An online toy brand wants a remote-control spider that runs across the floor, up smooth walls and windows, and over ceilings, for children of six and over to play with indoors. It should look alive: glowing eyes, and legs that scuttle while it moves. One child steers it from a handset held in both hands. A separate floor setting should save the battery.

It sells at a low price, so cost matters a great deal in every choice. About 200,000 sets a year are planned. Buyers judge it from a short video and send it back if it falls off the wall, arrives broken or loses a leg in the first week. It must survive parcel handling, falls from a wall and children who grab it by the legs. Surfaces are dry glass, tile and smooth paint at room temperature, with tape edges and tile joints to cross.

The spider must share the brand's 3.7 V supply and charge from any 5 V USB-C lead. The handset takes two AAA cells (IEC R03). Both must meet EN 71-1 and EN 62115.

| Need | Target or limit |
|---|---|
| Spider, limbs moving | at most 170 long, 200 wide, 65 mm high |
| Spider mass | at most 75 g |
| Holding | upright glass in any heading, and ceilings |
| Climbing speed | at least 0.2 m/s |
| Step crossed | 0.5 mm |
| Power drawn when climbing | at most 5.2 W |
| Climbing time per charge | at least 10 min |
| Charging time | at most 90 min |
| Control range indoors | at least 8 m |
| Handset | at most 115 × 105 × 40 mm |
| Fingers | a 6 mm probe reaches no fast-turning part |
| Falls | works after 1 m onto a hard floor |

## Design

**Staying on the wall**

1. *Load.* The parts add up to about 86 g: shell 21, limbs and links 17, chassis and skirts 14, wheel drives 12, fan 8, cell 7.5, board and wiring 6.5. I therefore size for 0.84 N, not for the 75 g asked. The worst case is head down on glass. With the centre of mass an estimated 17.5 mm off the wall, the nose skids take (0.84 × 17.5 + 2.0 × 4) / 68.5 = 0.33 N. At a tyre friction of 0.6 the tyres need 0.84 / 0.6 = 1.4 N. With up to 0.16 N lost to the side seals, the total press is 1.9 N.

2. *Suction, not thrust.* A propeller pressing with only 1.7 N, as large as the outline allows (170 mm), needs 1.7^1.5 / √(2 × 1.2 × 0.0227) = 9.5 W even if ideal. The limit is 5.2 W. Low pressure under the belly does it with a small fan.

3. *The fan.* A 30 mm radial impeller at 28,000 rpm has a tip speed of 44 m/s. I estimate 530 Pa from it, still to be tested. Over 46.5 × 83 mm that is 2.0 N, or about 1.9 N on a low cell. A 25 mm impeller at that speed gives 530 × (25/30)² = 368 Pa and 1.4 N, which is too little. The 8.5 × 20 mm coreless motor stands upright, its top 47 mm above the wall. Its controller limits it to 1.25 A once it runs.

4. *Sealing without lifting the tyres.* A lip all round would seal better, but it would catch on steps and take load off the tyres. Only the long sides get limp film-laminated strips. The ends get three ribs each, 0.4 mm off the wall in front and 1.25 mm behind. Skids at nose and tail let the body rock over a step. The tyres run outside the strips, so their openings don't leak into the suction area.

**Climbing and steering**

5. *Two wheels, two motors.* Speed difference steers, so no steering gear is needed. Lifting weight alone takes 0.84 × 10.2 / 2 = 4.3 mN m per wheel; with drag I estimate 5.8, and 8 in a turn.

6. *Four gear stages.* Each 6 × 14 mm motor gives 0.167 mN m steadily and 0.4 stalled. Three stages of 9:29 teeth would give about 0.167 × 33.5 × 0.68 = 3.8 mN m steadily, short of the 5.8 that climbing takes. Four give 108:1, and at 60% efficiency about 10.8 steady and 25.9 stalled; I count on 10.5 and 25. Speed under load is 30,000 / 108 × (1 − 5.8/25.9) = 216 rpm, or 0.23 m/s on a 20.4 mm tyre.

7. *Plastic bearings.* Acetal gears run on 1 mm steel pins. The 2.4 mm steel axle runs in greased ABS. 1.4 N on a tyre brings about 1.4 × 18.6 / 9.4 = 2.8 N to the outer bearing, or 2.8 / (2.4 × 3.9) = 0.3 MPa at 0.03 m/s, so ball bearings would be wasted.

8. *Tyres.* Silicone, moulded 16 mm inside and stretched over a 17 mm rim, with a ridge to keep them on.

**Legs that scuttle and survive**

9. *Legs carry nothing.* Walking legs would need grip at every foot. Here the feet clear the wall by at least 3.7 mm. A leg motor would add nearly 2 g, so a cam on each axle shakes a sliding bar by 1.2 mm each way instead. Pins 7 mm from the pivots turn that into atan(1.2/7) = 9.7° each way. The middle leg's pin lies on the other side of its pivot, so it swings against its neighbours.

10. *Knocks go to the body.* Each leg turns on a 3.6 mm post. The shell's arch and a chassis ledge, each 0.3 mm away, take a forced leg off that post.

**Skin, power and signal**

11. *Shell.* Clear ABS dyed infrared-pass black lets the receiver look straight through, with no separate window. It must never be mixed with carbon-black regrind. The chassis, limbs and handset cases are plain ABS, lighter than a PC blend. The spider's walls are mostly about 1 mm, meant to fill reliably and stand falls, which trial mouldings and drops must show; this costs the mass target.

12. *Inlet guard.* A cross in the 14 mm throat leaves openings that pass a 5.1 mm ball at most.

13. *Cell and board.* A 300 mAh pouch cell lies behind the axle and balances the head. The board above it carries receiver, motor drivers, charger, mode switch and the USB-C receptacle, which faces the rear window. Fan exhaust cools the board and leaves by the rear window and the arches round the limbs.

14. *Leads.* The wire pairs of wheel motors and eyes run in taped troughs past wheels and impeller to keyed plugs. None crosses a moving joint. The eyes' leads are long enough for the shell to lie beside the chassis.

15. *Handset.* Two thumb controls and two keys press one silicone keypad. Plus contacts sit behind ribs that only a cell's pip can pass, so a reversed cell makes no contact. The door's screws are captive.

**Making 200,000 a year**

- ABS, acetal and PC pieces: injection moulded, with draft on most upright walls. Legs and feelers are cored from below.
- Tyres and keypad: pressed silicone.
- Side strips: die-cut and hot-creased.
- Axles: headed wire, knurled under wheel, cam and gear.
- Handset contacts: stamped phosphor bronze; the two cell springs are coiled from steel wire and soldered on.
- Both circuit boards: FR4, etched and reflowed; plug sockets, slide switches and the infrared LED have through-hole pins and are soldered afterwards.
- Bought: motors, cells, LEDs, switches, plugs and sockets, USB-C receptacle, tapes, foam pad, gear pins, 22 tapping screws and 2 captive ones.

**Putting it together**

1. Stack each gearbox on the bench, glue its lid, then press on cam, wheel and tyre.
2. Lay the link bars in the chassis and lower the gearboxes into their cradles.
3. Set the legs on their posts and screw down the retainers.
4. Tape in the cell; fit pad, board and gear cover, then the fan unit.
5. Mount the feelers. Plug and tape the leads with the shell alongside.
6. Hook the shell over the switch knob, screw it from below, and stick on the side strips.
7. Build the handset front, plug in the battery leads and close the back.

For service, three screws free the shell; fan, gear cover, board and cell then come out in that order. A glued gearbox is replaced whole.

**Check against the brief**

| Target | Verdict |
|---|---|
| Size | met: 150 × 177 × 54 mm of 170 × 200 × 65, rear legs at full swing |
| Mass 75 g | **missed**: about 86 g |
| Holding on glass | to be tested; needs friction of 0.55 to 0.6 |
| Ceiling | to be tested; 1.9 − 0.84 = 1.06 N left |
| Speed 0.2 m/s | met by calculation at 3.7 V: 0.23 m/s; at 3.3 V, 278 × 3.3/3.7 − 62 = 186 rpm falls just short, so the cut-off must lie above that or the gearing be made faster, and a low cell is to be tested |
| Step 0.5 mm | to be tested |
| Power 5.2 W | to be tested: the fan motor takes 4.2 W, as its controller chops the cell's voltage, and wheel motors and eyes 0.8 W; with the board's own needs I count on 3.7 V × 1.4 A = 5.2 W, no margin |
| Climbing time | to be tested: 0.3 Ah / 1.4 A = 13 min if the whole charge can be used |
| Floor setting | the mode switch has a third position for it; leaving the fan off there would save 4.2 of 5.2 W, but the controller's program for this isn't in the model yet |
| Charging | to be tested; 0.3 Ah / 0.29 A = 62 min plus the final taper |
| Range 8 m | to be tested |
| Handset | met: 100 × 94 × 36 mm of 115 × 105 × 40, controls tilted |
| Finger probe 6 mm | met at the belly inlet, which passes 5.1 mm; other openings to be tested |
| 1 m fall, parcel handling, pulls on the legs, EN 71-1, EN 62115 | to be tested |
| 3.7 V supply, USB-C, two AAA cells | provided for; charging from various leads is to be tested |
| Low price | not costed; a costing for 200,000 sets is due before release |

Weak spots, of which the first three stay open:

- Backing up a wall head down needs a friction of 0.6 to 0.7, so dusty paint may defeat it. It needs a grippier tyre or more suction.
- A tyre at the slack end of its tolerances may slip on its rim at about 10 mN m, close to the 8 of a turn. It must be moulded tighter or bonded on.
- Stopped on a wall, the drive has no brake. The weight brings an estimated 0.023 mN m to each motor, whose brushes hold about 0.029. That margin is thin, so the motor drivers also short the stopped motors, which slows any creep. Brush drag must be measured on new and worn motors; if it falls short, the drive needs a brake.
- There is no heading sensor, so the child corrects any drift.

**Eleven grams too heavy**

Before release, either the brand accepts 86 g, for which the suction is sized, or shell, limbs and links must lose 11 of their 38 g. That would leave walls of about 0.7 mm, which may neither fill nor stand falls and must be drop-tested. The model doesn't have this change yet: its walls are still mostly about 1 mm.

design.py (build123d, millimetres) builds the pieces and their assembly, and ends with product, the parts list, where each made piece names the folder of its shop programs. Its other words: bodies: what moves as one, the first standing still; joins: how the copies of a body hold; joints: a tree, each at 0 in the pose drawn; loops: pins that close a linkage; couples: gears, screws, belts and cables; rolls: how it runs on the floor; cables: drawn only; order: each copy with the way it comes from, and how far; show: about six seconds of the product at work; along: threaded on before the wire is fixed; beside: lies by the product; bends: pressed aside as the other moves; yearly: how many are made in a year; spec: the ratings, loads, sizes and flows of such a product; drives: what moves each axis. Part 1 of 3:

FILE: design.py
"""Wall-climbing remote-control spider and its infrared handset.

The wall is the floor z = 0. The spider is laid out with its head to -x and its right side to +y, then turned by HEADING.
"""
import functools
import math

from build123d import *


# ---------------------------------------------------------------- common sizes
WALL = 1.0
DRAFT, SHUT_OFF = 0.6, 3         # ribs, posts and bores; faces where steel shuts on steel
PLAY, LEAD_IN = 0.2, 0.4         # running fits of moulded pieces, and the chamfers that lead them together
SIDES = (-1, 1)                  # left, right
HEADING = -90                    # in the product its head points to +y
SCREW_D, SCREW_L, SCREW_HEAD_D, SCREW_HEAD_H = 1.7, 6, 3.2, 1.4    # pan-head tapping screw
PILOT_D, PILOT_DEPTH, CLEAR_D, BOSS_D, WELL_D = 1.35, 6.5, 2.0, 3.6, 3.8

# ---------------------------------------------------------------- shell
RIM_Z, SHELL_WALL, BAND_Z, FLANK_SHARE, CROWN_SHARE = 2.5, 1.4, 17, 0.66, 0.84   # above BAND_Z the wall thins to about 1
# A lobe: x of its crown, length ahead and behind, half width, height, fullness in plan, of the flank, of the crown.
HEAD = (-25, 35, 27, 34, 41, 2.45, 4, 2.1)
ABDOMEN = (19, 32, 42, 35, 54.4, 3.0, 3.5, 2.2)
LOBE_LEAN = 0.05                 # the flanks lean in by this share: draft
FANG = (-58.3, 9.8, 6, 5.4, 16.5, 2.1, 2.8, 2.1)
FANG_Y = 4.6
EYE_Y, EYE_Z, EYE_SEAT_X, EYE_HOLE_D = 7.8, 22.5, -55.6, 3.1       # LED 3 mm
# Each notch, ahead of and behind its leg: its edges stop a leg that is forced past its swing.
LEG_NOTCHES, LEG_NOTCH_TOP, LEG_NOTCH_R = ((7.1, 7.1), (6.2, 7.2), (7.1, 7.1)), 12.4, 2.5
FEELER_NOTCH_W, FEELER_NOTCH_TOP, FEELER_NOTCH_SLOPE = 12.4, 24.3, 2.8
WINDOW_W, WINDOW_Z0, WINDOW_Z1, WINDOW_R = 28, 13, 26.5, 2
WEB_X, WEB_T, WEB_Z, WEB_STEP_W, WEB_STEP_Z = 53.5, 1.3, 19, 8, 22.5   # the stepped wall behind the window
TOWERS = ((-52.5, 0), (45.2, -25.7), (45.2, 25.7))                 # shell screws
TOWER_TOP = 15

# ---------------------------------------------------------------- legs and feelers
SOLE_Z, ROOT_TOP, ROOT_W, ROOT_R = 4.3, 10.9, 8, 1.6
LEG_X = (-33, -2, 36)
PIVOT_Y, POST_D = 22, 3.6        # the legs' posts, screwed to the retainer at their tops
ARM, ARM_WAYS = 7, (-1, 1, -1)   # from a pivot to the link bar's pin: the middle leg's lies outward, so it swings against the others
NECK_W, NECK_L, LINK_PIN_D = 4.4, 9.5, 2
STOP_GAP, STOP_W, STOP_PADS = 0.3, 3, ((8.6, 10.8), (6.8, 9), (9, 11.4))   # shell and chassis take a knock on a leg off its post
LIMB_WALL, LIMB_DRAFT, BEND_R, SEAM_W, SEAM_DEPTH = 1.05, 1, 8, 0.5, 0.2
FOOT_W, TOE_W, TOE_L = 7.2, 6.9, 7.4
# back: (way out from the pivot, height, radius) along the middle of the round back. thigh, shin: their undersides.
# bend: where the knee turns in plan, and how far. foot: its ankle's way out, turn, length and top.
FRONT_LEG = dict(root=(8.4, 17.8), back=((10, -11.5, 3.5), (16.7, 9, 3.5), (21.2, 22.6, 3.5), (25.5, 30.6, 3.6), (34.3, 32.5, 3.9), (42.5, 23.8, 4), (51.5, 8.8, 3.4), (59, -6, 3.1)),
                 thigh=((21.2, SOLE_Z), (27, 28)), shin=((35.2, 28.4), (48.8, 8.8)), bend=(25.4, 64), seam=29.6, foot=(50.6, 19, 13, 14.2))
MIDDLE_LEG = dict(root=(4.2, 26.5), back=((18.5, -12, 3.5), (26, 10.7, 3.5), (31.1, 24, 3.5), (36.7, 33, 3.5), (44.8, 33, 3.7), (49.2, 23.8, 3.7), (54.3, 5, 3.1), (59, -13, 2.9)),
                  thigh=((30.4, SOLE_Z), (36.4, 28.2)), shin=((43.2, 28.6), (52, 3.7)), bend=(77, 0), seam=40.6, foot=(55.3, 0, 11.4, 9.4))
REAR_LEG = dict(root=(8.4, 18.6), back=((12, -11.5, 3.5), (17.6, 9, 3.5), (21.4, 23.5, 3.5), (26.4, 32.4, 3.6), (33.6, 33, 3.8), (39.2, 23.5, 3.8), (47.6, 8.6, 3.3), (55, -6, 3.1)),
                thigh=((22, SOLE_Z), (27.2, 28.4)), shin=((34.2, 28.8), (44.8, 8.4)), bend=(26.4, -58), seam=30.2, foot=(47.8, -19, 13, 14.2))
FEELER_X, FEELER_Y, FEELER_SOLE = -47.5, 19, 5.8                   # its screw
FEELER = dict(back=((-9, -10, 4.7), (-2.5, 3, 4.7), (2.1, 11.5, 4.7), (6.8, 17.7, 4.8), (11.2, 21.7, 4.9), (17.8, 20.2, 4.9), (21.2, 14.4, 4.9), (24.4, 4.3, 4.8), (30, -13, 4.8)),
              thigh=((3.4, FEELER_SOLE), (10.8, 18.4)), shin=((16, 18.8), (22, 4.6)), bend=(70, 0))
TIP_AT, TIP_Z, TIP_L, TIP_HALF_W, TIP_HALF_H, TIP_WALL, SPIGOT_L = 25.6, 7.2, 11.6, 5.5, 4.2, 1.15, 2.6
CHEEK_OFF, CHEEK_L, CHEEK_TOP = 4.9, 6, 8                          # the cheek that clocks a feeler

# ---------------------------------------------------------------- chassis and wheel drives
BELLY_Z, FLOOR_Z, RIM_GAP = 2, 3, 0.35
NOSE_CUT = ((-56, 12), (-45.8, 27.8))                               # the floor is cut back under the feelers
AXLE_X, AXLE_Z = 14.5, 10
MODULE, PINION_TEETH, WHEEL_TEETH, SHIFT, BACKLASH, PRESSURE_ANGLE = 0.4, 9, 29, 0.3, 0.08, 20
CENTRES = MODULE * (PINION_TEETH + WHEEL_TEETH) / 2
STAGE, STAGES = WHEEL_TEETH / PINION_TEETH, 4                      # 108 to 1
GEAR_W, GEAR_STEP, GEAR_Y, WEB_SINK = 1.6, 2, 17.4, 0.5
GEAR_L = GEAR_W + GEAR_STEP + 0.1
GEAR_PLAY, END_PLAY = 0.08, 0.15                                   # of gears and axle in their bores, and at each of their ends
# From the motor to the axle: x of each compound gear, and y of its outer face.
GEARS = [(AXLE_X - (STAGES - 1 - k) * CENTRES, GEAR_Y - k * GEAR_STEP) for k in range(STAGES - 1)]
AXLE_GEAR_Y = GEAR_Y - (STAGES - 1) * GEAR_STEP
MOTOR_X, MOTOR_Y, MOTOR_D, MOTOR_L, MOTOR_SHAFT_D = AXLE_X - STAGES * CENTRES, 15.4, 6, 14, 0.8
PINION_W, PINION_CAP = 1.7, 0.8
PIN_D, PIN_L, PIN_OUT, PIN_FLOAT = 1, 8, 1.1, 0.3                  # ISO 2338; how far it stands out of its gear into the lid, and its room there
PRESS, SHAFT_PRESS, KNURL = 0.04, 0.01, 0.04                       # interference on axles and motors, on pins and motor shafts, and the knurls' height
CASE_Y, LID_Y, BEARING_Y = 8.3, 17.7, (16.4, 20.3)                 # where the gear case and its lid begin; the lid's bearing for the axle
CASE_PLATE_T, CASE_HALF_H, CASE_WAIST = 1.1, 5.6, 3.2
CASE_X0, CASE_X1, PILLAR_D, LID_PEG_D, LID_PEG_L = MOTOR_X - 5.6, AXLE_X + 9.1, 3.6, 1.4, 2.4
SLOT_PLAY = 0.3                  # along the gear train, at the pins' outer ends and the lid's far peg: it takes up the shrinkage
PILLARS = [(x, way * (CASE_HALF_H - PILLAR_D / 2)) for x in (CASE_X0 + PILLAR_D / 2, CASE_X1 - PILLAR_D / 2) for way in SIDES]
CRADLE_L, CRADLE_TOP, CRADLE_GAP = 2.4, 7, 0.1
DECK_Z, DECK_X1 = 17.2, 29.5
TYRE_D, TYRE_W, TYRE_Y, RIM_D, TYRE_STRETCH = 19.5, 4.4, 25.4, 17, 1   # the tyre as moulded; stretched on its rim it is 20.4 across and reaches the wall
CAM_D, CAM_THROW, CAM_W = 6.6, 1.2, 2.8
HUB_Y = PIVOT_Y + CAM_W / 2                                        # the wheel's hub meets the axle's shoulder and the cam
AXLE_D, WHEEL_SEAT_D, GEAR_SEAT_D, AXLE_END_Y, AXLE_CHAMFER = 2.4, 2, 1.5, 29.6, 0.3
BAR_W, BAR_T, YOKE_T, YOKE_TOP, LINK_PIN_TOP, OVERRUN = 3.2, 1.1, 1.5, 12.2, 7, 0.25
LEDGE_Y = 30.8                   # the stops under the legs
RETAINER_Z, RETAINER_T, RETAINER_W, ARCH_Z, ARCH_L = ROOT_TOP + PLAY, 1.2, 3.4, 14.9, 12.6
# A sill is three square-edged ribs: x of the middle one, and its height over the wall. The suction acts between the two.
SILLS, SILL_RIBS, SILL_PITCH, SILL_HALF_W = ((-31, 0.4), (52, 1.25)), 3, 3, 22
NOSE_SKID_X, SKID_Y, TAIL_SKID_Z, RAMP_L = -54, 8, 1.15, 3.2       # it rocks between its skids, far enough to take a step of 1
SKIRT_T, SKIRT_Y, SKIRT_TAPE, SKIRT_ANGLE, SKIRT_FREE, SKIRT_BEND_R = 0.15, 17, 4.5, 30, 30, 0.5   # limp enough to leave the load on the tyres

# ---------------------------------------------------------------- fan, cell and board
FAN_X, THROAT_D, BELL_R, GUARD_H = 16, 14, 3.5, 2.5
IMPELLER_D, IMPELLER_Z, BLADE_H, DISC_T, BLADES, BLADE_ROOT_R, BLADE_SWEEP = 30, 18.8, 4.8, 1.1, 6, 7, 64
FAN_D, FAN_L, FAN_SHAFT_D, FAN_SHAFT_L, FAN_Z, SOCKET_H, FAN_GRIP = 8.5, 20, 1, 6, 26.9, 9, 0.08
COOLING_GAP, BRACE_H = 1.1, (7, 3)                                 # round the motor; the roof's braces at the socket and at the feet
FAN_SCREW_R, FAN_SCREW_ANGLES = 18.7, (-57, 57, 180)
FAN_SCREWS = [(FAN_X + FAN_SCREW_R * math.cos(math.radians(a)), FAN_SCREW_R * math.sin(math.radians(a))) for a in FAN_SCREW_ANGLES]
CELL_X, CELL_L, CELL_W, CELL_H, TAPE_T = 41.5, 32, 20, 6.5, 0.5    # pouch cell 652030, 2 longer with its protection circuit; behind the axle it balances the head
CELL_PAD = (24, 12, 4.5)         # foam between cell and board
BOARD_Z, BOARD_T, BOARD_X0, BOARD_X1, BOARD_W, TONGUE_X, TONGUE_W = 14, 0.8, 29.5, 53.2, 45, 57.2, 27
BOARD_NOTCH = (39.2, 42.2, -18.7)                                  # the cell's leads come up through it
BOARD_SCREWS = ((49.8, -18.6), (49.8, 18.6))
BOARD_RESTS = ((30.6, -11.5), (30.6, 11.5), (55.5, -11.6))
# Plugs: place on the board, turn and pitch; 2.5 is JST EH, 2 is JST PH, 1.25 is Molex PicoBlade.
PLUGS = {"cell": (44.9, -16.2, 90, 2.5), "fan": (43, 18.4, 0, 2), "left motor": (36, -14.8, 0, 1.25), "right motor": (36, 14.8, 0, 1.25),
         "left eye": (36, -19.3, 0, 1.25), "right eye": (36, 19.3, 0, 1.25)}
SOCKETS = {2.5: (10, 3.8, 6, 8.1), 2: (5.9, 4.5, 6, 8), 1.25: (4.3, 3.2, 4.2, 5.7)}   # length, width, height, height with its plug
SWITCH_SIZE, SWITCH_STEP, SWITCH_PINS, KNOB_W = (11, 4, 4), 2, (-4, -2, 2, 4), 1.6   # slide switches of the 13D07 series
SWITCH_AT, MODE_KNOB_L, MODE_KNOB_Z = (55, -5), 3.7, 2             # the mode switch's knob ends just proud of the shell
USB_AT, USB_SIZE = (53.8, 7.6), (6.8, 8.9, 3.2)             # USB-C receptacle
TROUGH_X, TROUGH_Y, TROUGH_H = (-19, 27), (18.7, 22.1), 1.8        # the leads pass wheels and impeller in it, under a tape

# ---------------------------------------------------------------- handset: x across, y up its face, z out of it, 0 at the seam
CASE_T, BACK_Z = 1.4, -15
# Half of its outline; the flank is a curve through the points from FLANK[0] to FLANK[1].
HANDSET = ((21, 0), (26.5, 1.8), (33, 0.8), (41, 13.5), (47, 29.5), (50, 48), (48.6, 64), (43.4, 75), (34.4, 79.6), (32, 73.8), (25.5, 69.6), (19.6, 77), (12.6, 80))
FLANK = (2, 8)
# Across its face at y: half width, half width and height of the spine, height of the valley, place and height of the grip's crest.
RELIEF = ((-3, 35, 13, 9, 5.4, 27, 6.6), (13, 43, 13, 11.4, 6.6, 29, 9.6), (30, 48.5, 13, 12.6, 7.4, 31.5, 11.2), (48, 51, 13, 13, 7.8, 33, 11.6), (65, 50.5, 14.2, 12.6, 7.8, 34.5, 10.2), (83, 48, 21, 11, 6.8, 38, 7))
GROOVE_W, GROOVE_DEPTH = 1.0, 0.5
CHEVRONS, CHEVRON_FLAT, CHEVRON_END, CHEVRON_RISE = (4.6, 13.8, 24.6), 7, 12.4, 3.6
ARMOUR = (((33.6, 0.6), (37.4, 22), (39.6, 41.2), (39.9, 45.6)), ((41, 62.4), (41.6, 69), (38.4, 78.6)),    # the grooves along each grip, and across it
          ((38.6, 32.4), (44.6, 32.4), (47.4, 29.2)), ((37.4, 21.4), (42.2, 21.4), (44, 19)), ((35.4, 10.6), (37.8, 10.8), (39.2, 9.2)))
THUMB_X, THUMB_Y, THUMB_D, THUMB_BOSS_D, THUMB_BOSS_TOP, THUMB_Z, THUMB_H = 33, 54.5, 19.4, 23.6, 13.4, 15, 3.6
LEVER_Z, LEVER_T, LEVER_ARM, LEVER_STEM, LEVER_TOP, TRUNNION_D, TRUNNION_L, LEVER_TILT = 4, 3, 8, 3.6, 17.2, 2.6, 2.4, 8
KEY_Y, KEY_GAP, KEY_L, KEY_HALF_H, KEY_Z, KEY_TOP, KEY_DOME_X, KEY_TRAVEL = 36, 2.8, 10.8, 6.2, 7, 13.5, 5.8, 1
KEY_FEET = (2.5, 4.3)
SLIDER_Y, SLIDER_RECESS, SLIDER_FLOOR, SLIDER_KNOB = 60.5, (20, 8.2), 11.4, (6.8, 3.6)
DOME_Y, DOME_L, DOME_HALF_W, DOME_HALF_H, DOME_FLANGE = 77.2, 17.3, 11.4, 7, 1.2
DOME_FACET = ((4.8, 6.5), (14.2, 3.9))                             # the flat on its face: way along the dome, and height, at both ends
DOME_JAW_X, DOME_JAW_L, DOME_GRIP, DOME_TONGUE = 10.3, 2.6, 0.06, 11.3   # its jaws on the board's tongue, and half of that tongue
TAB_W, TAB_Y = 12.6, (77.6, 82)
COLLAR, COLLAR_H = ((14, 79.2), (13.6, 80.6), (6.3, 81.8)), 10.2   # half of the collar round the dome
KEYPAD_T, BUTTON_D, BUTTON_TOP, BUTTON_PRELOAD = 0.8, 6, 4, 0.2
STUD_D, STUD_GAP, VENT_W, VENT_DEPTH = 2.5, 0.8, 1, 0.3             # the keypad's contact studs and air channels
KEYPAD_PEGS, PEG_D = ((-25.5, 60.5), (25.5, 60.5)), 2.1
CASE_SCREWS = ((-35.5, 31), (35.5, 31), (-39.4, 69.4), (39.4, 69.4))
CASE_JOINT_Z = -2
HAND_BOARD_T, HAND_BOARD_SCREWS = 1.2, ((-18, 46.6), (18, 46.6))
HAND_BOARD = ((15, 31), (20, 40), (45, 43), (45, 62.5), (36.5, 67.2), (29.5, 67.2), (26, 66), (20, 66), (15.6, 73.2), (DOME_TONGUE, 73.2), (DOME_TONGUE, DOME_Y - 0.1))
HAND_PLUG = (-10, 55)            # JST PH, on the back of the board
KEYPAD = ((11, 31.6), (15.5, 42.4), (38, 43), (44.6, 49), (44.6, 61), (36.4, 66.9), (29.4, 66.9), (21, 58), (21, 51))
BAY_HALF_L, BAY_Y, BAY_FLOOR, AAA_PITCH, AAA_Z, AAA_L = 26.6, 17.6, -2.2, 11.8, -7.6, 44.3   # two AAA cells, IEC R03
BAY_HALF_W, BAY_FLOOR_T, DOOR_T, DOOR_SCREW_X = 11.6, 1.2, 1.5, 30.6
DOOR_SCREW_L, DOOR_NECK_D, DOOR_NECK_L, DOOR_LIP, DOOR_LIP_D = 9, 1.15, 5, 1, 1.3   # captive screws
LIP_W, LIP_Z = 1.05, -10
RIB_X, PIP_GATE, SPRING_GATE, SIGN_L, SIGN_DEPTH = (24.5, 25.6), 4.6, 6.6, 5, 0.3   # the ribs at the bay's ends, their gaps, and the polarity signs
CONTACT_T, CONTACT_W, CONTACT_H, HEM_W, HEM_L, HEM_AT, HEM_R = 0.3, 9, 8.8, 4, 5, 9.2, 0.6
PIP_X = BAY_HALF_L - 2 * (CONTACT_T + HEM_R)                       # a cell's plus end, 0.3 behind the ribs
SPRING_D, SPRING_WIRE, SPRING_COILS, SPRING_FREE = 5.5, 0.5, 5, 10.5
SPRING_L = BAY_HALF_L - CONTACT_T + PIP_X - AAA_L
TAG_W, TAG_L, TAG_HOLE_AT, TAG_HOLE_D = 3, 4, 2.6, 1.2
BARB, PRONG_W, PRONG_ROOT, PRONG_SLIT = 0.45, 0.6, 7.2, 0.6
HANDSET_AT, HANDSET_TURN = (-15, -190, 0), (90, 180, 0)


# ================================================================ sketches that many pieces use
def pad(x0, x1, y0, y1, z, r=0):
    """A rectangle at height z."""
    with BuildSketch(Plane.XY.offset(z)) as sketch:
        with Locations(((x0 + x1) / 2, (y0 + y1) / 2)):
            RectangleRounded(abs(x1 - x0), abs(y1 - y0), r) if r else Rectangle(abs(x1 - x0), abs(y1 - y0))
    return sketch.sketch


def discs(spots, d, z):
    """Circles at height z."""
    with BuildSketch(Plane.XY.offset(z)) as sketch:
        with Locations(*spots):
            Circle(d / 2)
    return sketch.sketch


def slots(spots, d, z):
    """Short slots along x, d wide, at height z."""
    with BuildSketch(Plane.XY.offset(z)) as sketch:
        with Locations(*spots):
            SlotCenterToCenter(SLOT_PLAY, d)
    return sketch.sketch


def outline(points, plane=Plane.XY, r=0, corners=None):
    """A polygon on a plane, with all its corners, or the listed ones, rounded."""
    area = sum(a[0] * b[1] - a[1] * b[0] for a, b in zip(points, [*points[1:], points[0]]))
    with BuildSketch(plane) as sketch:
        Polygon(*(points if area > 0 else points[::-1]), align=None)
        if r:
            fillet([v for v in sketch.vertices() if any(math.dist((v.X, v.Y), c) < 1e-4 for c in corners or points)], r)
    return sketch.sketch


def pilots(spots, z, depth):
    """Drafted holes for tapping screws, from their mouths at z; a negative depth goes down."""
    with BuildPart() as holes:
        extrude(discs(spots, PILOT_D + abs(depth) * math.tan(math.radians(DRAFT)), z), depth, taper=DRAFT)
    return holes.part


def lead_in(sketch, way=1):
    """A funnel whose mouth is the sketch, to be taken from the start of a bore or slot."""
    with BuildPart() as funnel:
        extrude(sketch, way * LEAD_IN * 1.5, taper=35)
    return funnel.part


def post(d, z0, z1, lean=DRAFT):
    """A round post about z, with a chamfer at its end z1."""
    r, end = d / 2 - abs(z1 - z0) * math.tan(math.radians(lean)), z1 - math.copysign(LEAD_IN, z1 - z0)
    with BuildPart() as solid:
        revolve(outline([(0, z0), (d / 2, z0), (r, end), (r - 0.75 * LEAD_IN, z1), (0, z1)], Plane.XZ))
    return solid.part


def across(y):
    """The upright plane at y, with the coordinates x and z; its normal is -y."""
    return Plane.XZ.offset(-y)


@functools.cache
def curve(points, steps=24):
    """A smooth line through points, as many close ones."""
    ends = [tuple(2 * a - b for a, b in zip(points[0], points[1])), *points, tuple(2 * a - b for a, b in zip(points[-1], points[-2]))]
    fine = []
    for p0, p1, p2, p3 in zip(ends, ends[1:], ends[2:], ends[3:]):
        before, span, after = (math.dist(a[:2], b[:2]) for a, b in ((p0, p1), (p1, p2), (p2, p3)))
        for t in (k / steps for k in range(steps)):
            fine.append(tuple((1 + 2 * t) * (1 - t) ** 2 * b + t * t * (3 - 2 * t) * c + t * (1 - t) * span * (
                (1 - t) * ((b - a) / before * span + (c - b) / span * before) / (before + span)
                - t * ((c - b) / span * after + (d - c) / after * span) / (span + after)) for a, b, c, d in zip(p0, p1, p2, p3)))
    return [*fine, points[-1]]


# ================================================================ shell
def lobe_plan(lobe, z, inset=0.0, y=0.0):
    """A lobe's outline at height z, inset inside its skin."""
    x, ahead, behind, half, top, full, flank, crown = lobe
    t = (z - RIM_Z) / (top - CROWN_SHARE * inset - RIM_Z)
    size = (1 - max(t, 0) ** flank) ** (1 / crown) * (1 - LOBE_LEAN * t)
    n = 2 + (full - 2) * (1 - max(t, 0) ** 3)
    inset *= FLANK_SHARE + (1 - FLANK_SHARE) / (1 + (z / BAND_Z) ** 6)
    points = []
    for k in range(24):
        c, s = math.cos(math.tau * k / 24), math.sin(math.tau * k / 24)
        r = size / (abs(c) ** n + abs(s) ** n) ** (1 / n)
        points.append((x + r * c * ((ahead + behind) / 2 + (behind - ahead) / 2 * r / size * c - inset), y + r * s * (half - inset)))
    with BuildSketch(Plane.XY.offset(z)) as sketch:
        add(Face(Wire([Edge.make_spline([Vector(p) for p in points], periodic=True, parameters=list(range(25)))])))
    return sketch.sketch


@functools.cache
def dome(lobe, inset=0.0, y=0.0):
    """A lobe as a solid; an inset one is the room inside, and reaches below the rim."""
    top, low = lobe[4] - CROWN_SHARE * inset, RIM_Z - inset
    heights = [low + (top - low) * math.sin(math.radians(a)) for a in (0, 9, 18, 27, 36, 45, 53, 61, 68, 74, 79, 83, 86.5)]
    with BuildPart() as solid:
        loft([*(lobe_plan(lobe, z, inset, y) for z in heights), Vertex(lobe[0], y, top)])
    return solid.part


@functools.cache
def skin(inset=0.0):
    """Head, abdomen and fangs as one body."""
    with BuildPart() as body:
        add(dome(HEAD, inset))
        add(dome(ABDOMEN, inset))
        for side in SIDES:
            add(dome(FANG, inset, side * FANG_Y))
    return body.part


@functools.cache
def shell_notches():
    """The arches in the rim through which legs and feelers come out."""
    def arch(at, w, top, r, plane, slope=0):
        lean = math.tan(math.radians(SHUT_OFF))
        corners = [(at + way * (w / 2 - lean * (top + way * slope)), top + way * slope) for way in (1, -1)]
        return outline([(at - w / 2, 0), (at + w / 2, 0), *corners], plane, r, corners)

    with BuildPart() as notches:
        for side in SIDES:
            for x, (ahead, behind) in zip(LEG_X, LEG_NOTCHES):
                extrude(arch(x + (behind - ahead) / 2, ahead + behind, LEG_NOTCH_TOP, LEG_NOTCH_R, across(side * 24)), 14, dir=(0, side, 0))
            extrude(arch(side * FEELER_Y, FEELER_NOTCH_W, FEELER_NOTCH_TOP, 4.2, Plane.YZ.offset(-43), -side * FEELER_NOTCH_SLOPE), 20, dir=(-1, 0, 0))
    return notches.part


@functools.cache
def shell_window():
    with BuildPart() as window:
        with BuildSketch(Plane.YZ.offset(WEB_X + WEB_T + 0.4)):
            with Locations((0, (WINDOW_Z0 + WINDOW_Z1) / 2)):
                RectangleRounded(WINDOW_W, WINDOW_Z1 - WINDOW_Z0, WINDOW_R)
        extrude(amount=9, taper=-1)
    return window.part


@functools.cache
def eye_holes():
    with BuildPart() as holes:
        with BuildSketch(Plane.YZ.offset(EYE_SEAT_X)):
            with Locations(*[(side * EYE_Y, EYE_Z) for side in SIDES]):
                Circle(EYE_HOLE_D / 2)
        extrude(amount=-7)
    return holes.part


@functools.cache
def shell_room():
    """The room inside the shell, less the bosses, eye seats and rear wall that hang into it."""
    with BuildPart() as room:
        add(skin(SHELL_WALL))
        extrude(discs(TOWERS, BOSS_D, TOWER_TOP), 25, taper=-DRAFT, mode=Mode.SUBTRACT)
        add(pilots(TOWERS, TOWER_TOP, PILOT_DEPTH))
        for side in SIDES:
            extrude(pad(-62, EYE_SEAT_X - 0.03, side * EYE_Y - 2.8, side * EYE_Y + 2.8, EYE_Z - 2.8), 14, taper=-DRAFT, mode=Mode.SUBTRACT)
        with BuildPart(mode=Mode.SUBTRACT):
            extrude(pad(WEB_X, WEB_X + WEB_T, -30, 30, WEB_Z), 22, taper=-DRAFT)
            extrude(pad(WEB_X - 2, WEB_X + 3, -WEB_STEP_W / 2, WEB_STEP_W / 2, WEB_Z), WEB_STEP_Z - WEB_Z, taper=3, mode=Mode.SUBTRACT)
    return room.part


def make_shell():
    with BuildPart() as shell:
        add(skin())
        add(shell_room(), mode=Mode.SUBTRACT)
        add(shell_notches(), mode=Mode.SUBTRACT)
        add(shell_window(), mode=Mode.SUBTRACT)
        add(eye_holes(), mode=Mode.SUBTRACT)
    return shell.part


# ================================================================ legs and feelers: +y runs out from the pivot
def station(limb, s):
    """The upright plane across a limb, s along its plan."""
    start, turn = limb["bend"]
    hand, a = math.copysign(1, turn), min(max(s - start, 0) / BEND_R, math.radians(abs(turn)))
    on = max(s - start - BEND_R * a, 0)
    origin = (-hand * (BEND_R * (1 - math.cos(a)) + on * math.sin(a)), min(s, start) + BEND_R * math.sin(a) + on * math.cos(a), 0)
    return Plane(origin, x_dir=(math.cos(a), hand * math.sin(a), 0), z_dir=(hand * math.sin(a), -math.cos(a), 0))


def limb_section(limb, s, inset):
    """A limb's upright section: a round back on two drafted flanks."""
    line = curve(limb["back"], 60)
    a, b = next((a, b) for a, b in zip(line, line[1:]) if b[0] >= s)
    z, r = (p + (q - p) * (s - a[0]) / (b[0] - a[0]) for p, q in zip(a[1:], b[1:]))
    rise = max(h + math.sqrt((w - inset) ** 2 - (u - s) ** 2) for u, h, w in line if abs(u - s) < w - inset) - z
    r, low, lean = r - inset, -20 - inset, math.tan(math.radians(LIMB_DRAFT))
    with BuildSketch(station(limb, s)) as sketch:
        with BuildLine():
            Bezier((r, z), (r - lean * rise * 4 / 3, z + rise * 4 / 3), (lean * rise * 4 / 3 - r, z + rise * 4 / 3), (-r, z))
            Polyline((-r, z), (-r - lean * (z - low), low), (r + lean * (z - low), low), (r, z))
        make_face()
    return sketch.sketch


def limb_arch(limb, inset):
    """Thigh, knee and shin in one loft, before the underside is cut."""
    first, last = limb["back"][0][0] + 0.2 + inset, limb["back"][-1][0] - 0.2 - inset
    with BuildPart() as arch:
        loft([limb_section(limb, first + (last - first) * k / 21, inset) for k in range(22)])
    return arch.part


def limb_underside(limb):
    """All that lies under a limb: its top is the limb's open edge and the mould's parting."""
    (heel, sole), crotch = limb["thigh"]
    hollow, (ankle, tread) = limb["shin"]
    shin = station(limb, ankle)
    along = -shin.z_dir
    shin_plane = Plane(shin.origin - along * ankle, x_dir=along, z_dir=shin.x_dir)
    with BuildPart() as under:
        extrude(outline([(-40, -30), (130, -30), (130, crotch[1]), crotch, (heel, sole), (-40, sole)], Plane.YZ, 3, [crotch]), 80, both=True)
        extrude(outline([(-90, -35), (160, -35), (160, tread), (ankle, tread), hollow, (-90, hollow[1])], shin_plane, 3, [hollow]), 150, both=True, mode=Mode.INTERSECT)
    return under.part


def pebble(w, y0, y1, top, plan_r, edge_r, inset):
    """A drafted block with a rounded top, of which roots, feet and toes are made; w is its width at z = top - 7."""
    with BuildPart() as block:
        extrude(pad(inset - w / 2, w / 2 - inset, y0 + inset, y1 - inset, top - 8 - inset, plan_r - inset), 8)
        draft(block.faces().filter_by(Axis.Z, reverse=True), Plane.XY.offset(top - 7), LIMB_DRAFT)
        fillet(block.edges().group_by(Axis.Z)[-1], edge_r - inset)
    return block.part


def leg_body(leg, inset):
    """Root, arch, foot and toe; with an inset, the room cored out of them."""
    out, turn, length, top = leg["foot"]
    ankle, (start, end) = Location(station(leg, out).origin, (0, 0, turn)), leg["root"]
    if inset:
        start = max(start, ARM + 1.4)                                   # the room begins beyond the link pin's slot
    with BuildPart() as body:
        add(limb_arch(leg, inset))
        add(pebble(ROOT_W, start, end, ROOT_TOP, ROOT_R + 0.4, ROOT_R, inset))
        with Locations(ankle):
            add(pebble(FOOT_W, -2.6, length - TOE_L + 3.2, top, 3.1, 2.8, inset))
            add(pebble(TOE_W, length - TOE_L - 0.6, length, top - 0.2, 3.35, 3.1, inset))
    return body.part


@functools.cache
def leg_forms(k):
    """The outer body of leg k (front, middle, rear), the room inside it, and what lies under it."""
    leg, way, top = (FRONT_LEG, MIDDLE_LEG, REAR_LEG)[k], ARM_WAYS[k], ROOT_TOP - 0.1
    bore, slot = POST_D + PLAY + 0.05, (LINK_PIN_D + PLAY + 0.05) / 2
    with BuildPart() as body:
        add(leg_body(leg, 0))
        extrude(pad(-NECK_W / 2, NECK_W / 2, min(way * NECK_L, 0), NECK_L + 0.1, SOLE_Z - 1), top - SOLE_Z + 1, taper=DRAFT)
        extrude(pad(-STOP_W / 2, STOP_W / 2, *STOP_PADS[k], top - 0.5, 0.5), LEG_NOTCH_TOP - STOP_GAP - top + 0.5, taper=LIMB_DRAFT)
        extrude(discs([(0, 0)], bore + 2.2, SOLE_Z - 1), ROOT_TOP - SOLE_Z + 1, taper=DRAFT)
        with BuildPart(mode=Mode.SUBTRACT):                             # the seam across the knee
            extrude(limb_section(leg, leg["seam"], -1), SEAM_W / 2, both=True)
            extrude(limb_section(leg, leg["seam"], SEAM_DEPTH), SEAM_W, both=True, mode=Mode.SUBTRACT)
    with BuildPart() as room:
        add(leg_body(leg, LIMB_WALL))
        for w in sorted({1, way}):
            extrude(pad(-slot, slot, w * 3.2, w * (ARM + 1.5), SOLE_Z - 2), top - WALL - SOLE_Z + 2, taper=DRAFT)
        extrude(discs([(0, 0)], bore + 0.02, SOLE_Z - 2), ROOT_TOP - SOLE_Z + 2, taper=DRAFT)
        add(lead_in(discs([(0, 0)], bore + 0.75, SOLE_Z - 0.1)))
        add(lead_in(pad(-slot - 0.35, slot + 0.35, way * 3.4, way * (ARM + 1.4), SOLE_Z - 0.1)))
    return body.part, room.part, limb_underside(leg)


@functools.cache
def right_leg(k):
    body, room, under = leg_forms(k)
    with BuildPart() as leg:
        add(body)
        add(under, mode=Mode.SUBTRACT)
        add(room, mode=Mode.SUBTRACT)
    return leg.part


def mirrored(shape, plane):
    with BuildPart() as other:
        mirror(shape, about=plane)
    return other.part


def make_front_leg_right():
    return right_leg(0)


def make_front_leg_left():
    return mirrored(right_leg(0), Plane.XZ)


def make_middle_leg():
    return right_leg(1)


def make_rear_leg_right():
    return right_leg(2)


def make_rear_leg_left():
    return mirrored(right_leg(2), Plane.XZ)


@functools.cache
def feeler_forms():
    """The feeler's outer body, the room inside it, and what lies under it."""
    def collar(inset, y0, y1):
        """A half oval on two flanks, narrower than the tip by the inset on each side."""
        w, h, low = TIP_HALF_W - inset, TIP_HALF_H - inset, -6 - inset
        with BuildPart() as bar:
            with BuildSketch(across(y0)):
                with BuildLine():
                    EllipticalCenterArc((0, TIP_Z), w, h, start_angle=0, arc_size=180)
                    Polyline((-w, TIP_Z), (-w - 0.25, low), (w + 0.25, low), (w, TIP_Z))
                make_face()
            extrude(amount=y0 - y1)
        return bar.part

    with BuildPart() as body:
        add(limb_arch(FEELER, 0))
        add(collar(0.45, TIP_AT - 2.4, TIP_AT + 1))
        extrude(outline([(TIP_AT, -30), (50, -30), (50, 40), (TIP_AT - 0.6, 40), (TIP_AT, TIP_Z)], Plane.YZ), 10, both=True, mode=Mode.SUBTRACT)
        add(collar(TIP_WALL + 0.25, TIP_AT - 1, TIP_AT + SPIGOT_L))
    with BuildPart() as room:
        add(limb_arch(FEELER, LIMB_WALL))
        extrude(pad(-10, 10, TIP_AT - 1, 50, -12), 40, taper=-LIMB_DRAFT, mode=Mode.SUBTRACT)
        extrude(discs([(0, 0)], BOSS_D, FEELER_SOLE), 20, taper=-DRAFT, mode=Mode.SUBTRACT)
        add(pilots([(0, 0)], FEELER_SOLE, PILOT_DEPTH))
    with BuildPart() as under:
        add(limb_underside(FEELER))
        extrude(pad(-30, 30, TIP_AT, 60, 0), TIP_Z)
    return body.part, room.part, under.part


def make_feeler():
    body, room, under = feeler_forms()
    with BuildPart() as feeler:
        add(body)
        add(under, mode=Mode.SUBTRACT)
        add(room, mode=Mode.SUBTRACT)
    return feeler.part


def bullet(inset):
    """An oval bullet along z."""
    angles = [math.radians(a) for a in (0, 14, 28, 42, 55, 67, 77, 85)]
    with BuildPart() as solid:
        sections = []
        for a in angles:
            with BuildSketch(Plane.XY.offset((TIP_L - inset) * math.sin(a)), mode=Mode.PRIVATE) as ring:
                size = (1 - math.sin(a) ** 2.3) ** (1 / 2.1) * (1 - 0.03 * math.sin(a))
                Ellipse((TIP_HALF_W - inset) * size, (TIP_HALF_H - inset) * size)
            sections.append(ring.sketch)
        loft([*sections, Vertex(0, 0, TIP_L - inset)])
    return solid.part


def make_feeler_tip():
    with BuildPart() as tip:
        add(bullet(0))
        add(bullet(TIP_WALL), mode=Mode.SUBTRACT)
    return tip.part


# ================================================================ chassis
def throat(wall):
    """The bell mouth and duct under the fan, wall outside its bore."""
    r, top = THROAT_D / 2, DECK_Z + WALL
    lean, bend = (top - BELLY_Z - BELL_R) * math.tan(math.radians(DRAFT)), BELL_R - wall
    with BuildPart() as duct:
        with BuildSketch(Plane.XZ.shift_origin((FAN_X, 0, 0))):
            with BuildLine():
                RadiusArc((r + BELL_R, BELLY_Z + wall), (r + wall, BELLY_Z + BELL_R), bend)
                Polyline((r + wall, BELLY_Z + BELL_R), (r + wall - lean, top), (0, top), (0, BELLY_Z + wall), (r + BELL_R, BELLY_Z + wall))
            make_face()
        revolve(axis=Axis((FAN_X, 0, 0), (0, 0, 1)))
    return duct.part


FEELER_SCREWS = [(FEELER_X, s * FEELER_Y) for s in SIDES]


@functools.cache
def chassis_wells():
    """What is cored out of the chassis from below: the duct and the wells for the screws' heads."""
    with BuildPart() as wells:
        add(throat(0))
        for a, b in ((THROAT_D, WALL), (WALL, THROAT_D)):               # a cross keeps a child's finger from the impeller
            extrude(pad(FAN_X - a / 2, FAN_X + a / 2, -b / 2, b / 2, DECK_Z + WALL), -GUARD_H, taper=DRAFT, mode=Mode.SUBTRACT)
        for spots, top in ((TOWERS, TOWER_TOP), (FEELER_SCREWS, FEELER_SOLE)):
            extrude(discs(spots, WELL_D, top - WALL), BELLY_Z - top + WALL, taper=-DRAFT)
    return wells.part


LEG_POSTS = [(x, s * PIVOT_Y) for x in LEG_X for s in SIDES]


def cradles():
    """A pocket with a funnelled mouth for each end of each gearbox."""
    y0, y1, seat = CASE_Y - CRADLE_GAP, LID_Y + WALL + CRADLE_GAP, AXLE_Z - CASE_HALF_H
    x0, x1 = CASE_X0 - CRADLE_GAP, CASE_X1 + CRADLE_GAP
    with BuildPart() as pockets:
        for s in SIDES:
            for end, way in ((x0, 1), (x1, -1)):
                extrude(pad(end - way * 1.1, end + way * CRADLE_L, s * (y0 - 1.1), s * (y1 + 1.1), FLOOR_Z), CRADLE_TOP - FLOOR_Z, taper=DRAFT)
            extrude(pad(x0, x1, s * y0, s * y1, seat), CRADLE_TOP - seat, mode=Mode.SUBTRACT)
            add(lead_in(pad(x0 - LEAD_IN, x1 + LEAD_IN, s * (y0 - LEAD_IN), s * (y1 + LEAD_IN), CRADLE_TOP), -1), mode=Mode.SUBTRACT)
    return pockets.part


def sills():
    """Under the belly: ribs that throttle the air at both ends, runners that lift them over a step, and the skids."""
    half = (SILL_RIBS - 1) * SILL_PITCH / 2 + WALL / 2
    with BuildPart() as under:
        for (x, z), sole in zip(SILLS, (SILLS[0][1] - 0.05, TAIL_SKID_Z)):
            with BuildSketch(Plane.XY.offset(BELLY_Z)):
                with Locations((x, 0)), GridLocations(SILL_PITCH, 0, SILL_RIBS, 1):
                    Rectangle(WALL, 2 * SILL_HALF_W)
            extrude(amount=z - BELLY_Z)
            for s in SIDES:
                extrude(outline([(x - half - RAMP_L, BELLY_Z), (x - half, sole), (x + half, sole), (x + half + RAMP_L, BELLY_Z)], across(s * SKID_Y)), 0.6, both=True)
        for s in SIDES:
            with BuildSketch(Plane.XZ.shift_origin((NOSE_SKID_X, 0, 0)).offset(-s * SKID_Y)):
                with BuildLine():
                    ThreePointArc((0, 0), (1.3, 0.5), (2.4, BELLY_Z))
                    Polyline((2.4, BELLY_Z), (0, BELLY_Z), (0, 0))
                make_face()
            revolve(axis=Axis((NOSE_SKID_X, s * SKID_Y, 0), (0, 0, 1)))
    return under.part


def make_chassis():
    with BuildPart() as chassis:
        for lobe in (HEAD, ABDOMEN):
            extrude(lobe_plan(lobe, FLOOR_Z, SHELL_WALL + RIM_GAP), BELLY_Z - FLOOR_Z)
        for s in SIDES:
            extrude(outline([(x, s * y) for x, y in (*NOSE_CUT, (-70, NOSE_CUT[1][1]), (-70, NOSE_CUT[0][1]))]), FLOOR_Z, mode=Mode.SUBTRACT)
        add([throat(WALL), cradles(), sills()])
        with Locations(*LEG_POSTS):
            add(post(POST_D, FLOOR_Z, RETAINER_Z))
        for s in SIDES:
            # the legs' ledges, the wheel's opening, the feeler's cheek, the cell's pocket
            for x in LEG_X:
                extrude(pad(x - 3, x + 3, s * PIVOT_Y, s * (LEDGE_Y + WALL), BELLY_Z), FLOOR_Z - BELLY_Z)
                extrude(pad(x - 3, x + 3, s * LEDGE_Y, s * (LEDGE_Y + WALL), FLOOR_Z), SOLE_Z - STOP_GAP - FLOOR_Z)
            extrude(pad(AXLE_X - 8, AXLE_X + 8, s * (TYRE_Y - 0.6), s * (TYRE_Y + TYRE_W + 0.6), BELLY_Z, 0.8), FLOOR_Z - BELLY_Z, mode=Mode.SUBTRACT)
            y = s * (FEELER_Y - CHEEK_OFF)
            extrude(pad(FEELER_X - CHEEK_L / 2, FEELER_X + CHEEK_L / 2, y, y - s * 1.1, FLOOR_Z), CHEEK_TOP - FLOOR_Z, taper=DRAFT)
            extrude(pad(CELL_X - 6, CELL_X + 6, s * (CELL_W / 2 + 0.4), s * (CELL_W / 2 + 1.4), FLOOR_Z), 2.8)
        extrude(pad(CELL_X + CELL_L / 2 + 0.4, CELL_X + CELL_L / 2 + 1.4, -5, 5, FLOOR_Z), 2.8)
        for spots, d, top in ((TOWERS, WELL_D + 2.3, TOWER_TOP + 0.8), (FEELER_SCREWS, WELL_D + 2, FEELER_SOLE), (FAN_SCREWS, BOSS_D + 0.3, DECK_Z),
                              (BOARD_SCREWS, BOSS_D + 0.3, BOARD_Z), (BOARD_RESTS, 2.2, BOARD_Z)):
            extrude(discs(spots, d, FLOOR_Z), top - FLOOR_Z, taper=DRAFT)
        add(chassis_wells(), mode=Mode.SUBTRACT)
        extrude(discs(TOWERS, BOSS_D + 0.4, TOWER_TOP), 1, mode=Mode.SUBTRACT)
        for spots, top in ((TOWERS, TOWER_TOP), (FEELER_SCREWS, FEELER_SOLE)):
            extrude(discs(spots, CLEAR_D, top), -WALL, mode=Mode.SUBTRACT)
        for spots, top in ((FAN_SCREWS, DECK_Z), (BOARD_SCREWS, BOARD_Z), (LEG_POSTS, RETAINER_Z)):
            add(pilots(spots, top, -PILOT_DEPTH), mode=Mode.SUBTRACT)
    return chassis.part


def make_gear_cover():
    """Covers both gearboxes and holds them in their cradles; its deck is the floor of the fan, and its troughs carry the leads."""
    half = TROUGH_Y[1] + WALL
    with BuildPart() as cover:
        extrude(pad(CASE_X0, DECK_X1, -half, half, DECK_Z, 1), WALL)
        extrude(discs([(FAN_X, 0)], IMPELLER_D + 1.4, DECK_Z), WALL)
        for s in SIDES:
            for x, _ in PILLARS[::2]:
                extrude(pad(x - 0.6, x + 0.6, s * CASE_Y, s * (LID_Y + WALL), DECK_Z), AXLE_Z + CASE_HALF_H - DECK_Z)
            for y in TROUGH_Y:
                extrude(pad(*TROUGH_X, s * y, s * (y + WALL), DECK_Z + WALL), TROUGH_H)
        extrude(discs([(FAN_X, 0)], THROAT_D + 2 * WALL, DECK_Z), WALL, mode=Mode.SUBTRACT)
        extrude(discs(FAN_SCREWS, CLEAR_D, DECK_Z), WALL, mode=Mode.SUBTRACT)
        extrude(pad(CASE_X0 - 5, MOTOR_X + 7, 1 - CASE_Y, CASE_Y - 1, DECK_Z, 2), WALL, mode=Mode.SUBTRACT)      # open to the front for the motors' leads
    return cover.part


def skirt_line():
    """The skirt's straight lip below its crease."""
    a = math.radians(SKIRT_ANGLE)
    return (BELLY_Z - SKIRT_T - SKIRT_BEND_R * (1 - math.cos(a))) / math.sin(a)


SKIRT_X = (SILLS[0][0] + SILLS[1][0]) / 2
SKIRT_L = SILLS[1][0] - SILLS[0][0] - (SILL_RIBS - 1) * SILL_PITCH - WALL - 0.6


def make_skirt():
    """Taped flat to the belly at z = 0 and splayed out to the wall. It is creased further than it sits, so it follows the wall as the spider rocks."""
    a, lip, edges = math.radians(SKIRT_ANGLE), skirt_line(), []
    for r in (SKIRT_BEND_R, SKIRT_BEND_R + SKIRT_T):
        on = lambda t: (SKIRT_TAPE + r * math.sin(t), r * math.cos(t) - SKIRT_T - SKIRT_BEND_R)
        edges.append(((0, on(0)[1]), on(0), on(a / 2), on(a), (on(a)[0] + lip * math.cos(a), on(a)[1] - lip * math.sin(a))))
    with BuildPart() as skirt:
        with BuildSketch(Plane.YZ):
            with BuildLine():
                for p in edges:
                    Line(p[0], p[1]), ThreePointArc(p[1], p[2], p[3]), Line(p[3], p[4])
                Line(edges[0][0], edges[1][0]), Line(edges[0][4], edges[1][4])
            make_face()
        extrude(amount=SKIRT_L / 2, both=True)
    return skirt.part


# ================================================================ gearbox: z runs outboard; the left one is the right one turned over
def case_plate(z):
    """Wide at the motor and at both ends, and waisted along the gears."""
    x0, x1, taper = MOTOR_X + 3, CASE_X1 - 5, CASE_HALF_H - CASE_WAIST
    half = [(CASE_X0, CASE_HALF_H), (x0, CASE_HALF_H), (x0 + 2 * taper, CASE_WAIST), (x1 - 2 * taper, CASE_WAIST), (x1, CASE_HALF_H), (CASE_X1, CASE_HALF_H)]
    return outline([*half, *[(x, -y) for x, y in half[::-1]]], Plane.XY.offset(z), PILLAR_D / 2)


def motor_bore():
    """The motor is pushed in from inboard against a ledge, between four ribs with straight crests."""
    with BuildPart() as bore:
        extrude(discs([(MOTOR_X, 0)], MOTOR_D + 0.4, CASE_Y), MOTOR_Y - CASE_Y, taper=DRAFT)
        with BuildSketch(Plane.XY.offset(CASE_Y)):
            with Locations((MOTOR_X, 0)), PolarLocations(MOTOR_D / 2, 4):
                Rectangle(1.2, 1.2)
        extrude(amount=MOTOR_Y - CASE_Y, mode=Mode.SUBTRACT)
        extrude(discs([(MOTOR_X, 0)], MOTOR_D - PRESS, CASE_Y), MOTOR_Y - CASE_Y)
        add(lead_in(discs([(MOTOR_X, 0)], MOTOR_D + 0.7, CASE_Y)))
    return bore.part

def make_gear_case():
    """A plate with the motor's socket, a blind seat for each gear's pin, the axle's inner bearing, and four pillars for the lid."""
    inside = CASE_Y + CASE_PLATE_T
    with BuildPart() as case:
        extrude(case_plate(CASE_Y), CASE_PLATE_T)
        extrude(discs(PILLARS, PILLAR_D - 0.02, inside), LID_Y - inside, taper=DRAFT)
        extrude(pad(CASE_X1 - 1.4, CASE_X1 - 0.1, PILLARS[0][1], PILLARS[1][1], inside), LID_Y - inside, taper=DRAFT)
        extrude(discs([(MOTOR_X, 0)], MOTOR_D + 2.5, inside), MOTOR_Y - inside, taper=DRAFT)
        extrude(pad(MOTOR_X - 4.4, MOTOR_X - 0.5, -3.6, 3.6, inside), MOTOR_Y + WALL - inside, taper=DRAFT)
        for x, y in GEARS:
            top, floor = y - GEAR_L - END_PLAY, y + PIN_OUT - PIN_L
            extrude(discs([(x, 0)], 2.9, inside), top - inside, taper=DRAFT)
            if floor - 0.9 < CASE_Y:
                extrude(discs([(x, 0)], 2.9, CASE_Y), floor - 0.9 - CASE_Y, taper=DRAFT)
            add(Pos(x, 0) * bored(PIN_D - SHAFT_PRESS, floor, top, blind=True), mode=Mode.SUBTRACT)
        top = AXLE_GEAR_Y - GEAR_W - END_PLAY
        extrude(discs([(AXLE_X, 0)], 3.4, inside), top - inside)
        add(Pos(AXLE_X, 0) * bored(GEAR_SEAT_D + GEAR_PLAY, CASE_Y - 0.3, top), mode=Mode.SUBTRACT)
        add(motor_bore(), mode=Mode.SUBTRACT)
        extrude(discs([(MOTOR_X, 0)], MOTOR_D - 1.1, MOTOR_Y), WALL, mode=Mode.SUBTRACT)
        extrude(slots(PILLARS[:2], LID_PEG_D + 0.06, LID_Y), -LID_PEG_L - 0.6, mode=Mode.SUBTRACT)
        extrude(discs(PILLARS[2:], LID_PEG_D + 0.06, LID_Y), -LID_PEG_L - 0.6, mode=Mode.SUBTRACT)
    return case.part


def make_gear_lid():
    """Two pegs set it on the case. Its blind slots shut the pins in and bear the tooth forces; it takes the gears' end play and is the axle's outer bearing."""
    with BuildPart() as lid:
        extrude(case_plate(LID_Y), WALL)
        with Locations(PILLARS[1], PILLARS[2]):
            add(post(LID_PEG_D, LID_Y, LID_Y - LID_PEG_L, 0))
        for x, y in GEARS:                                              # each boss stands aside for the wheel before it
            extrude(discs([(x + 0.4, 0)], 3.3, LID_Y), y + END_PLAY - LID_Y, taper=DRAFT)
            floor = y + PIN_OUT + PIN_FLOAT
            if floor > LID_Y:                                           # a cap on the outside keeps the first pin's slot blind
                extrude(discs([(x, 0)], 3.3, LID_Y + WALL), floor + 0.9 - LID_Y - WALL, taper=DRAFT)
            extrude(slots([(x, 0)], PIN_D + 0.04, y + END_PLAY), floor - y - END_PLAY, mode=Mode.SUBTRACT)
            extrude(slots([(x, 0)], PIN_D + 0.26, y + END_PLAY), 0.35, taper=20, mode=Mode.SUBTRACT)
        for end in BEARING_Y:
            extrude(discs([(AXLE_X, 0)], AXLE_D + 2.2, LID_Y + WALL / 2), end - LID_Y - WALL / 2, taper=DRAFT)
        extrude(pad(AXLE_X + 1.45, AXLE_X + 2.65, -1.3, 1.3, LID_Y), AXLE_GEAR_Y + END_PLAY - LID_Y, taper=DRAFT)
        add(Pos(AXLE_X, 0) * bored(AXLE_D + GEAR_PLAY, *BEARING_Y), mode=Mode.SUBTRACT)
        extrude(discs([(MOTOR_X, 0)], 3.4, LID_Y), WALL, mode=Mode.SUBTRACT)
    return lid.part


# ================================================================ gears, wheels and cams: z runs inboard from the outer face
def teeth(count, z):
    """Involute teeth, with a gap at +x and a tooth at -x."""
    small, angle = count == PINION_TEETH, math.radians(PRESSURE_ANGLE)
    shift, pitch = SHIFT if small else -SHIFT, MODULE * count / 2
    base, tip, root = pitch * math.cos(angle), pitch + MODULE * (1 + shift - 0.2 * small), pitch - MODULE * (1.25 - shift)
    involute = lambda a: math.tan(a) - a
    half = lambda r: (math.pi / 2 + 2 * shift * math.tan(angle) - BACKLASH / MODULE / 2) / count + involute(angle) - involute(math.acos(min(base / r, 1)))
    at = lambda r, a: (r * math.cos(a), r * math.sin(a))
    radii, step = (max(base, root), (max(base, root) + tip) / 2, tip), math.tau / count
    with BuildSketch(Plane.XY.offset(z)) as sketch:
        with BuildLine():
            for mid in ((k + 0.5) * step for k in range(count)):
                for way in SIDES:
                    ThreePointArc(*(at(r, mid + way * half(r)) for r in radii))
                    Line(at(root, mid + way * half(root)), at(base, mid + way * half(base)))
                Line(at(tip, mid - half(tip)), at(tip, mid + half(tip)))
                Line(at(root, mid + half(root)), at(root, mid + step - half(root)))
        make_face()
    return sketch.sketch


def bored(d, z0, z1, blind=False):
    """A bore with a lead-in at both ends, to be taken from a hub; a blind one has its floor at z0."""
    step = math.copysign(0.3, z1 - z0)
    start = [(d / 2, z0)] if blind else [(d / 2 + 0.12, z0), (d / 2, z0 + step)]
    with BuildPart() as bore:
        revolve(outline([(0, z0), *start, (d / 2, z1 - step), (d / 2 + 0.12, z1), (0, z1)], Plane.XZ))
    return bore.part


def sunk_web(hub_r):
    """A gear's web lies below its hub and rim."""
    with BuildPart() as sink:
        revolve(outline([(hub_r, 0), (4.3, 0), (4.2, WEB_SINK), (hub_r + 0.1, WEB_SINK)], Plane.XZ))
    return sink.part


def make_pinion():
    """It is pressed on until the shaft meets its cap."""
    with BuildPart() as pinion:
        extrude(teeth(PINION_TEETH, 0), PINION_W)
        extrude(discs([(0, 0)], 2.4, 0), -PINION_CAP)
        add(bored(MOTOR_SHAFT_D - SHAFT_PRESS, 0, PINION_W, blind=True), mode=Mode.SUBTRACT)
    return pinion.part


def make_compound_gear():
    with BuildPart() as gear:
        extrude(teeth(WHEEL_TEETH, 0), GEAR_W)
        extrude(teeth(PINION_TEETH, GEAR_W), GEAR_L - GEAR_W)
        add([sunk_web(1.4), bored(PIN_D + GEAR_PLAY, 0, GEAR_L)], mode=Mode.SUBTRACT)
    return gear.part


def make_axle_gear():
    with BuildPart() as gear:
        extrude(teeth(WHEEL_TEETH, 0), GEAR_W)
        add([sunk_web(2.4), bored(GEAR_SEAT_D - PRESS, 0, GEAR_W)], mode=Mode.SUBTRACT)
    return gear.part


def axle_profile():
    """Radius and z: the wheel's seat, the shank that carries the cam and runs in the lid, and the gear's seat, which ends as the inner journal."""
    (wheel, shank, gear), (z1, z2, end) = (d / 2 for d in (WHEEL_SEAT_D, AXLE_D, GEAR_SEAT_D)), (AXLE_END_Y - y for y in (HUB_Y, AXLE_GEAR_Y, CASE_Y))
    return [(wheel - AXLE_CHAMFER, 0), (wheel, AXLE_CHAMFER), (wheel, z1 - 0.2), (wheel + 0.08, z1), (shank, z1), (shank, z2), (gear + 0.08, z2), (gear, z2 + 0.2), (gear, end - 0.15), (gear - 0.15, end)]


def make_axle():
    # Gear and wheel are pressed against its shoulders, and the wheel's hub pushes the cam to its place. Their knurls are drawn plain
    return turned(axle_profile())


def make_cam():
    with BuildPart() as cam:
        extrude(discs([(0, CAM_THROW)], CAM_D, 0), CAM_W)
        add(bored(AXLE_D - PRESS, 0, CAM_W), mode=Mode.SUBTRACT)
    return cam.part


def rim_profile(r):
    """The rim's tread from one face to the other, with the ridge that keeps the tyre on."""
    return [(r, 0), (r, TYRE_W / 2 - 0.8), (r + 0.5, TYRE_W / 2 - 0.5), (r + 0.5, TYRE_W / 2 + 0.5), (r, TYRE_W / 2 + 0.8), (r, TYRE_W)]


HUB_L = TYRE_Y + TYRE_W - HUB_Y


def make_wheel():
    r, web0, web1 = RIM_D / 2, (TYRE_W - WALL) / 2, (TYRE_W + WALL) / 2
    with BuildPart() as wheel:
        revolve(outline([(0, 0), (2, 0), (2.05, web0), (r - 1, web0), (r - 0.95, 0), *rim_profile(r), (r - 0.95, TYRE_W), (r - 1, web1), (2.05, web1), (1.95, HUB_L), (0, HUB_L)], Plane.XZ))
        add(bored(WHEEL_SEAT_D - PRESS, 0, HUB_L), mode=Mode.SUBTRACT)
        with BuildSketch(Plane.XY.offset(web0)):
            with PolarLocations(4.8, 5):
                Circle(1.8)
        extrude(amount=WALL, mode=Mode.SUBTRACT)
    return wheel.part


def make_tyre():
    shoulders = [(TYRE_D / 2, TYRE_W), (TYRE_D / 2, 0)]
    with BuildPart() as tyre:
        revolve(outline([*rim_profile((RIM_D - TYRE_STRETCH) / 2), *shoulders], Plane.XZ, 0.5, shoulders))
    return tyre.part


# ================================================================ leg linkage
def make_link_bar_right():
    """Slides on the legs' posts; the cam runs in its yoke, and three pins shake the legs. If a leg is forced, it bends like a snap arm until the leg meets its stop."""
    slot, top, run = POST_D + PLAY, FLOOR_Z + BAR_T, CAM_THROW + OVERRUN
    with BuildPart() as bar:
        extrude(pad(LEG_X[0], LEG_X[2], PIVOT_Y - BAR_W / 2, PIVOT_Y + BAR_W / 2, FLOOR_Z), BAR_T)
        for x, way in zip(LEG_X, ARM_WAYS):
            extrude(pad(x - slot / 2 - run - 1.3, x + slot / 2 + run + 1.3, PIVOT_Y - slot / 2 - 1.15, PIVOT_Y + slot / 2 + 1.15, FLOOR_Z, 2), BAR_T)
            extrude(pad(x - 2, x + 2, PIVOT_Y, PIVOT_Y + way * (ARM + 1.4), FLOOR_Z, 1.2), BAR_T)
            with BuildSketch(Plane.XY.offset(FLOOR_Z)):
                with Locations((x, PIVOT_Y)):
                    SlotCenterToCenter(2 * run, slot)
            extrude(amount=BAR_T, mode=Mode.SUBTRACT)
            with Locations((x, PIVOT_Y + way * ARM)):
                add(post(LINK_PIN_D, top, LINK_PIN_TOP, 0))
        for way in SIDES:
            face = AXLE_X + way * (CAM_D / 2 + 0.08)
            extrude(pad(face, face + way * YOKE_T, PIVOT_Y - CAM_W / 2, PIVOT_Y + CAM_W / 2, top), YOKE_TOP - top, taper=DRAFT)
        mouth = CAM_D / 2 + 0.75
        extrude(outline([(AXLE_X - mouth, YOKE_TOP), (AXLE_X, YOKE_TOP - 1.3 * mouth), (AXLE_X + mouth, YOKE_TOP)], across(PIVOT_Y)), BAR_W, both=True, mode=Mode.SUBTRACT)
    return bar.part


def make_link_bar_left():
    return mirrored(make_link_bar_right(), Plane.XZ)


def retainer_line(lift):
    """The retainer from the side, lift above its underside: flat over the legs, arched over cam and yoke."""
    lean, z = ARCH_Z - RETAINER_Z - 1.4, RETAINER_Z + lift
    x0, x1 = AXLE_X - ARCH_L / 2 - 0.55 * lift, AXLE_X + ARCH_L / 2 + 0.55 * lift
    return [(LEG_X[0], z), (x0 - lean / 2, z), (x0 + lean / 2, ARCH_Z + lift), (x1 - lean / 2, ARCH_Z + lift), (x1 + lean / 2, z), (LEG_X[2], z)]


def make_leg_retainer():
    eyes = [(x, 0) for x in LEG_X]
    with BuildPart() as retainer:
        extrude(outline(retainer_line(0) + retainer_line(RETAINER_T)[::-1], Plane.XZ), RETAINER_W / 2, both=True)
        extrude(discs(eyes, 5.2, RETAINER_Z), RETAINER_T)
        extrude(discs(eyes, CLEAR_D, RETAINER_Z), RETAINER_T, mode=Mode.SUBTRACT)
    return retainer.part
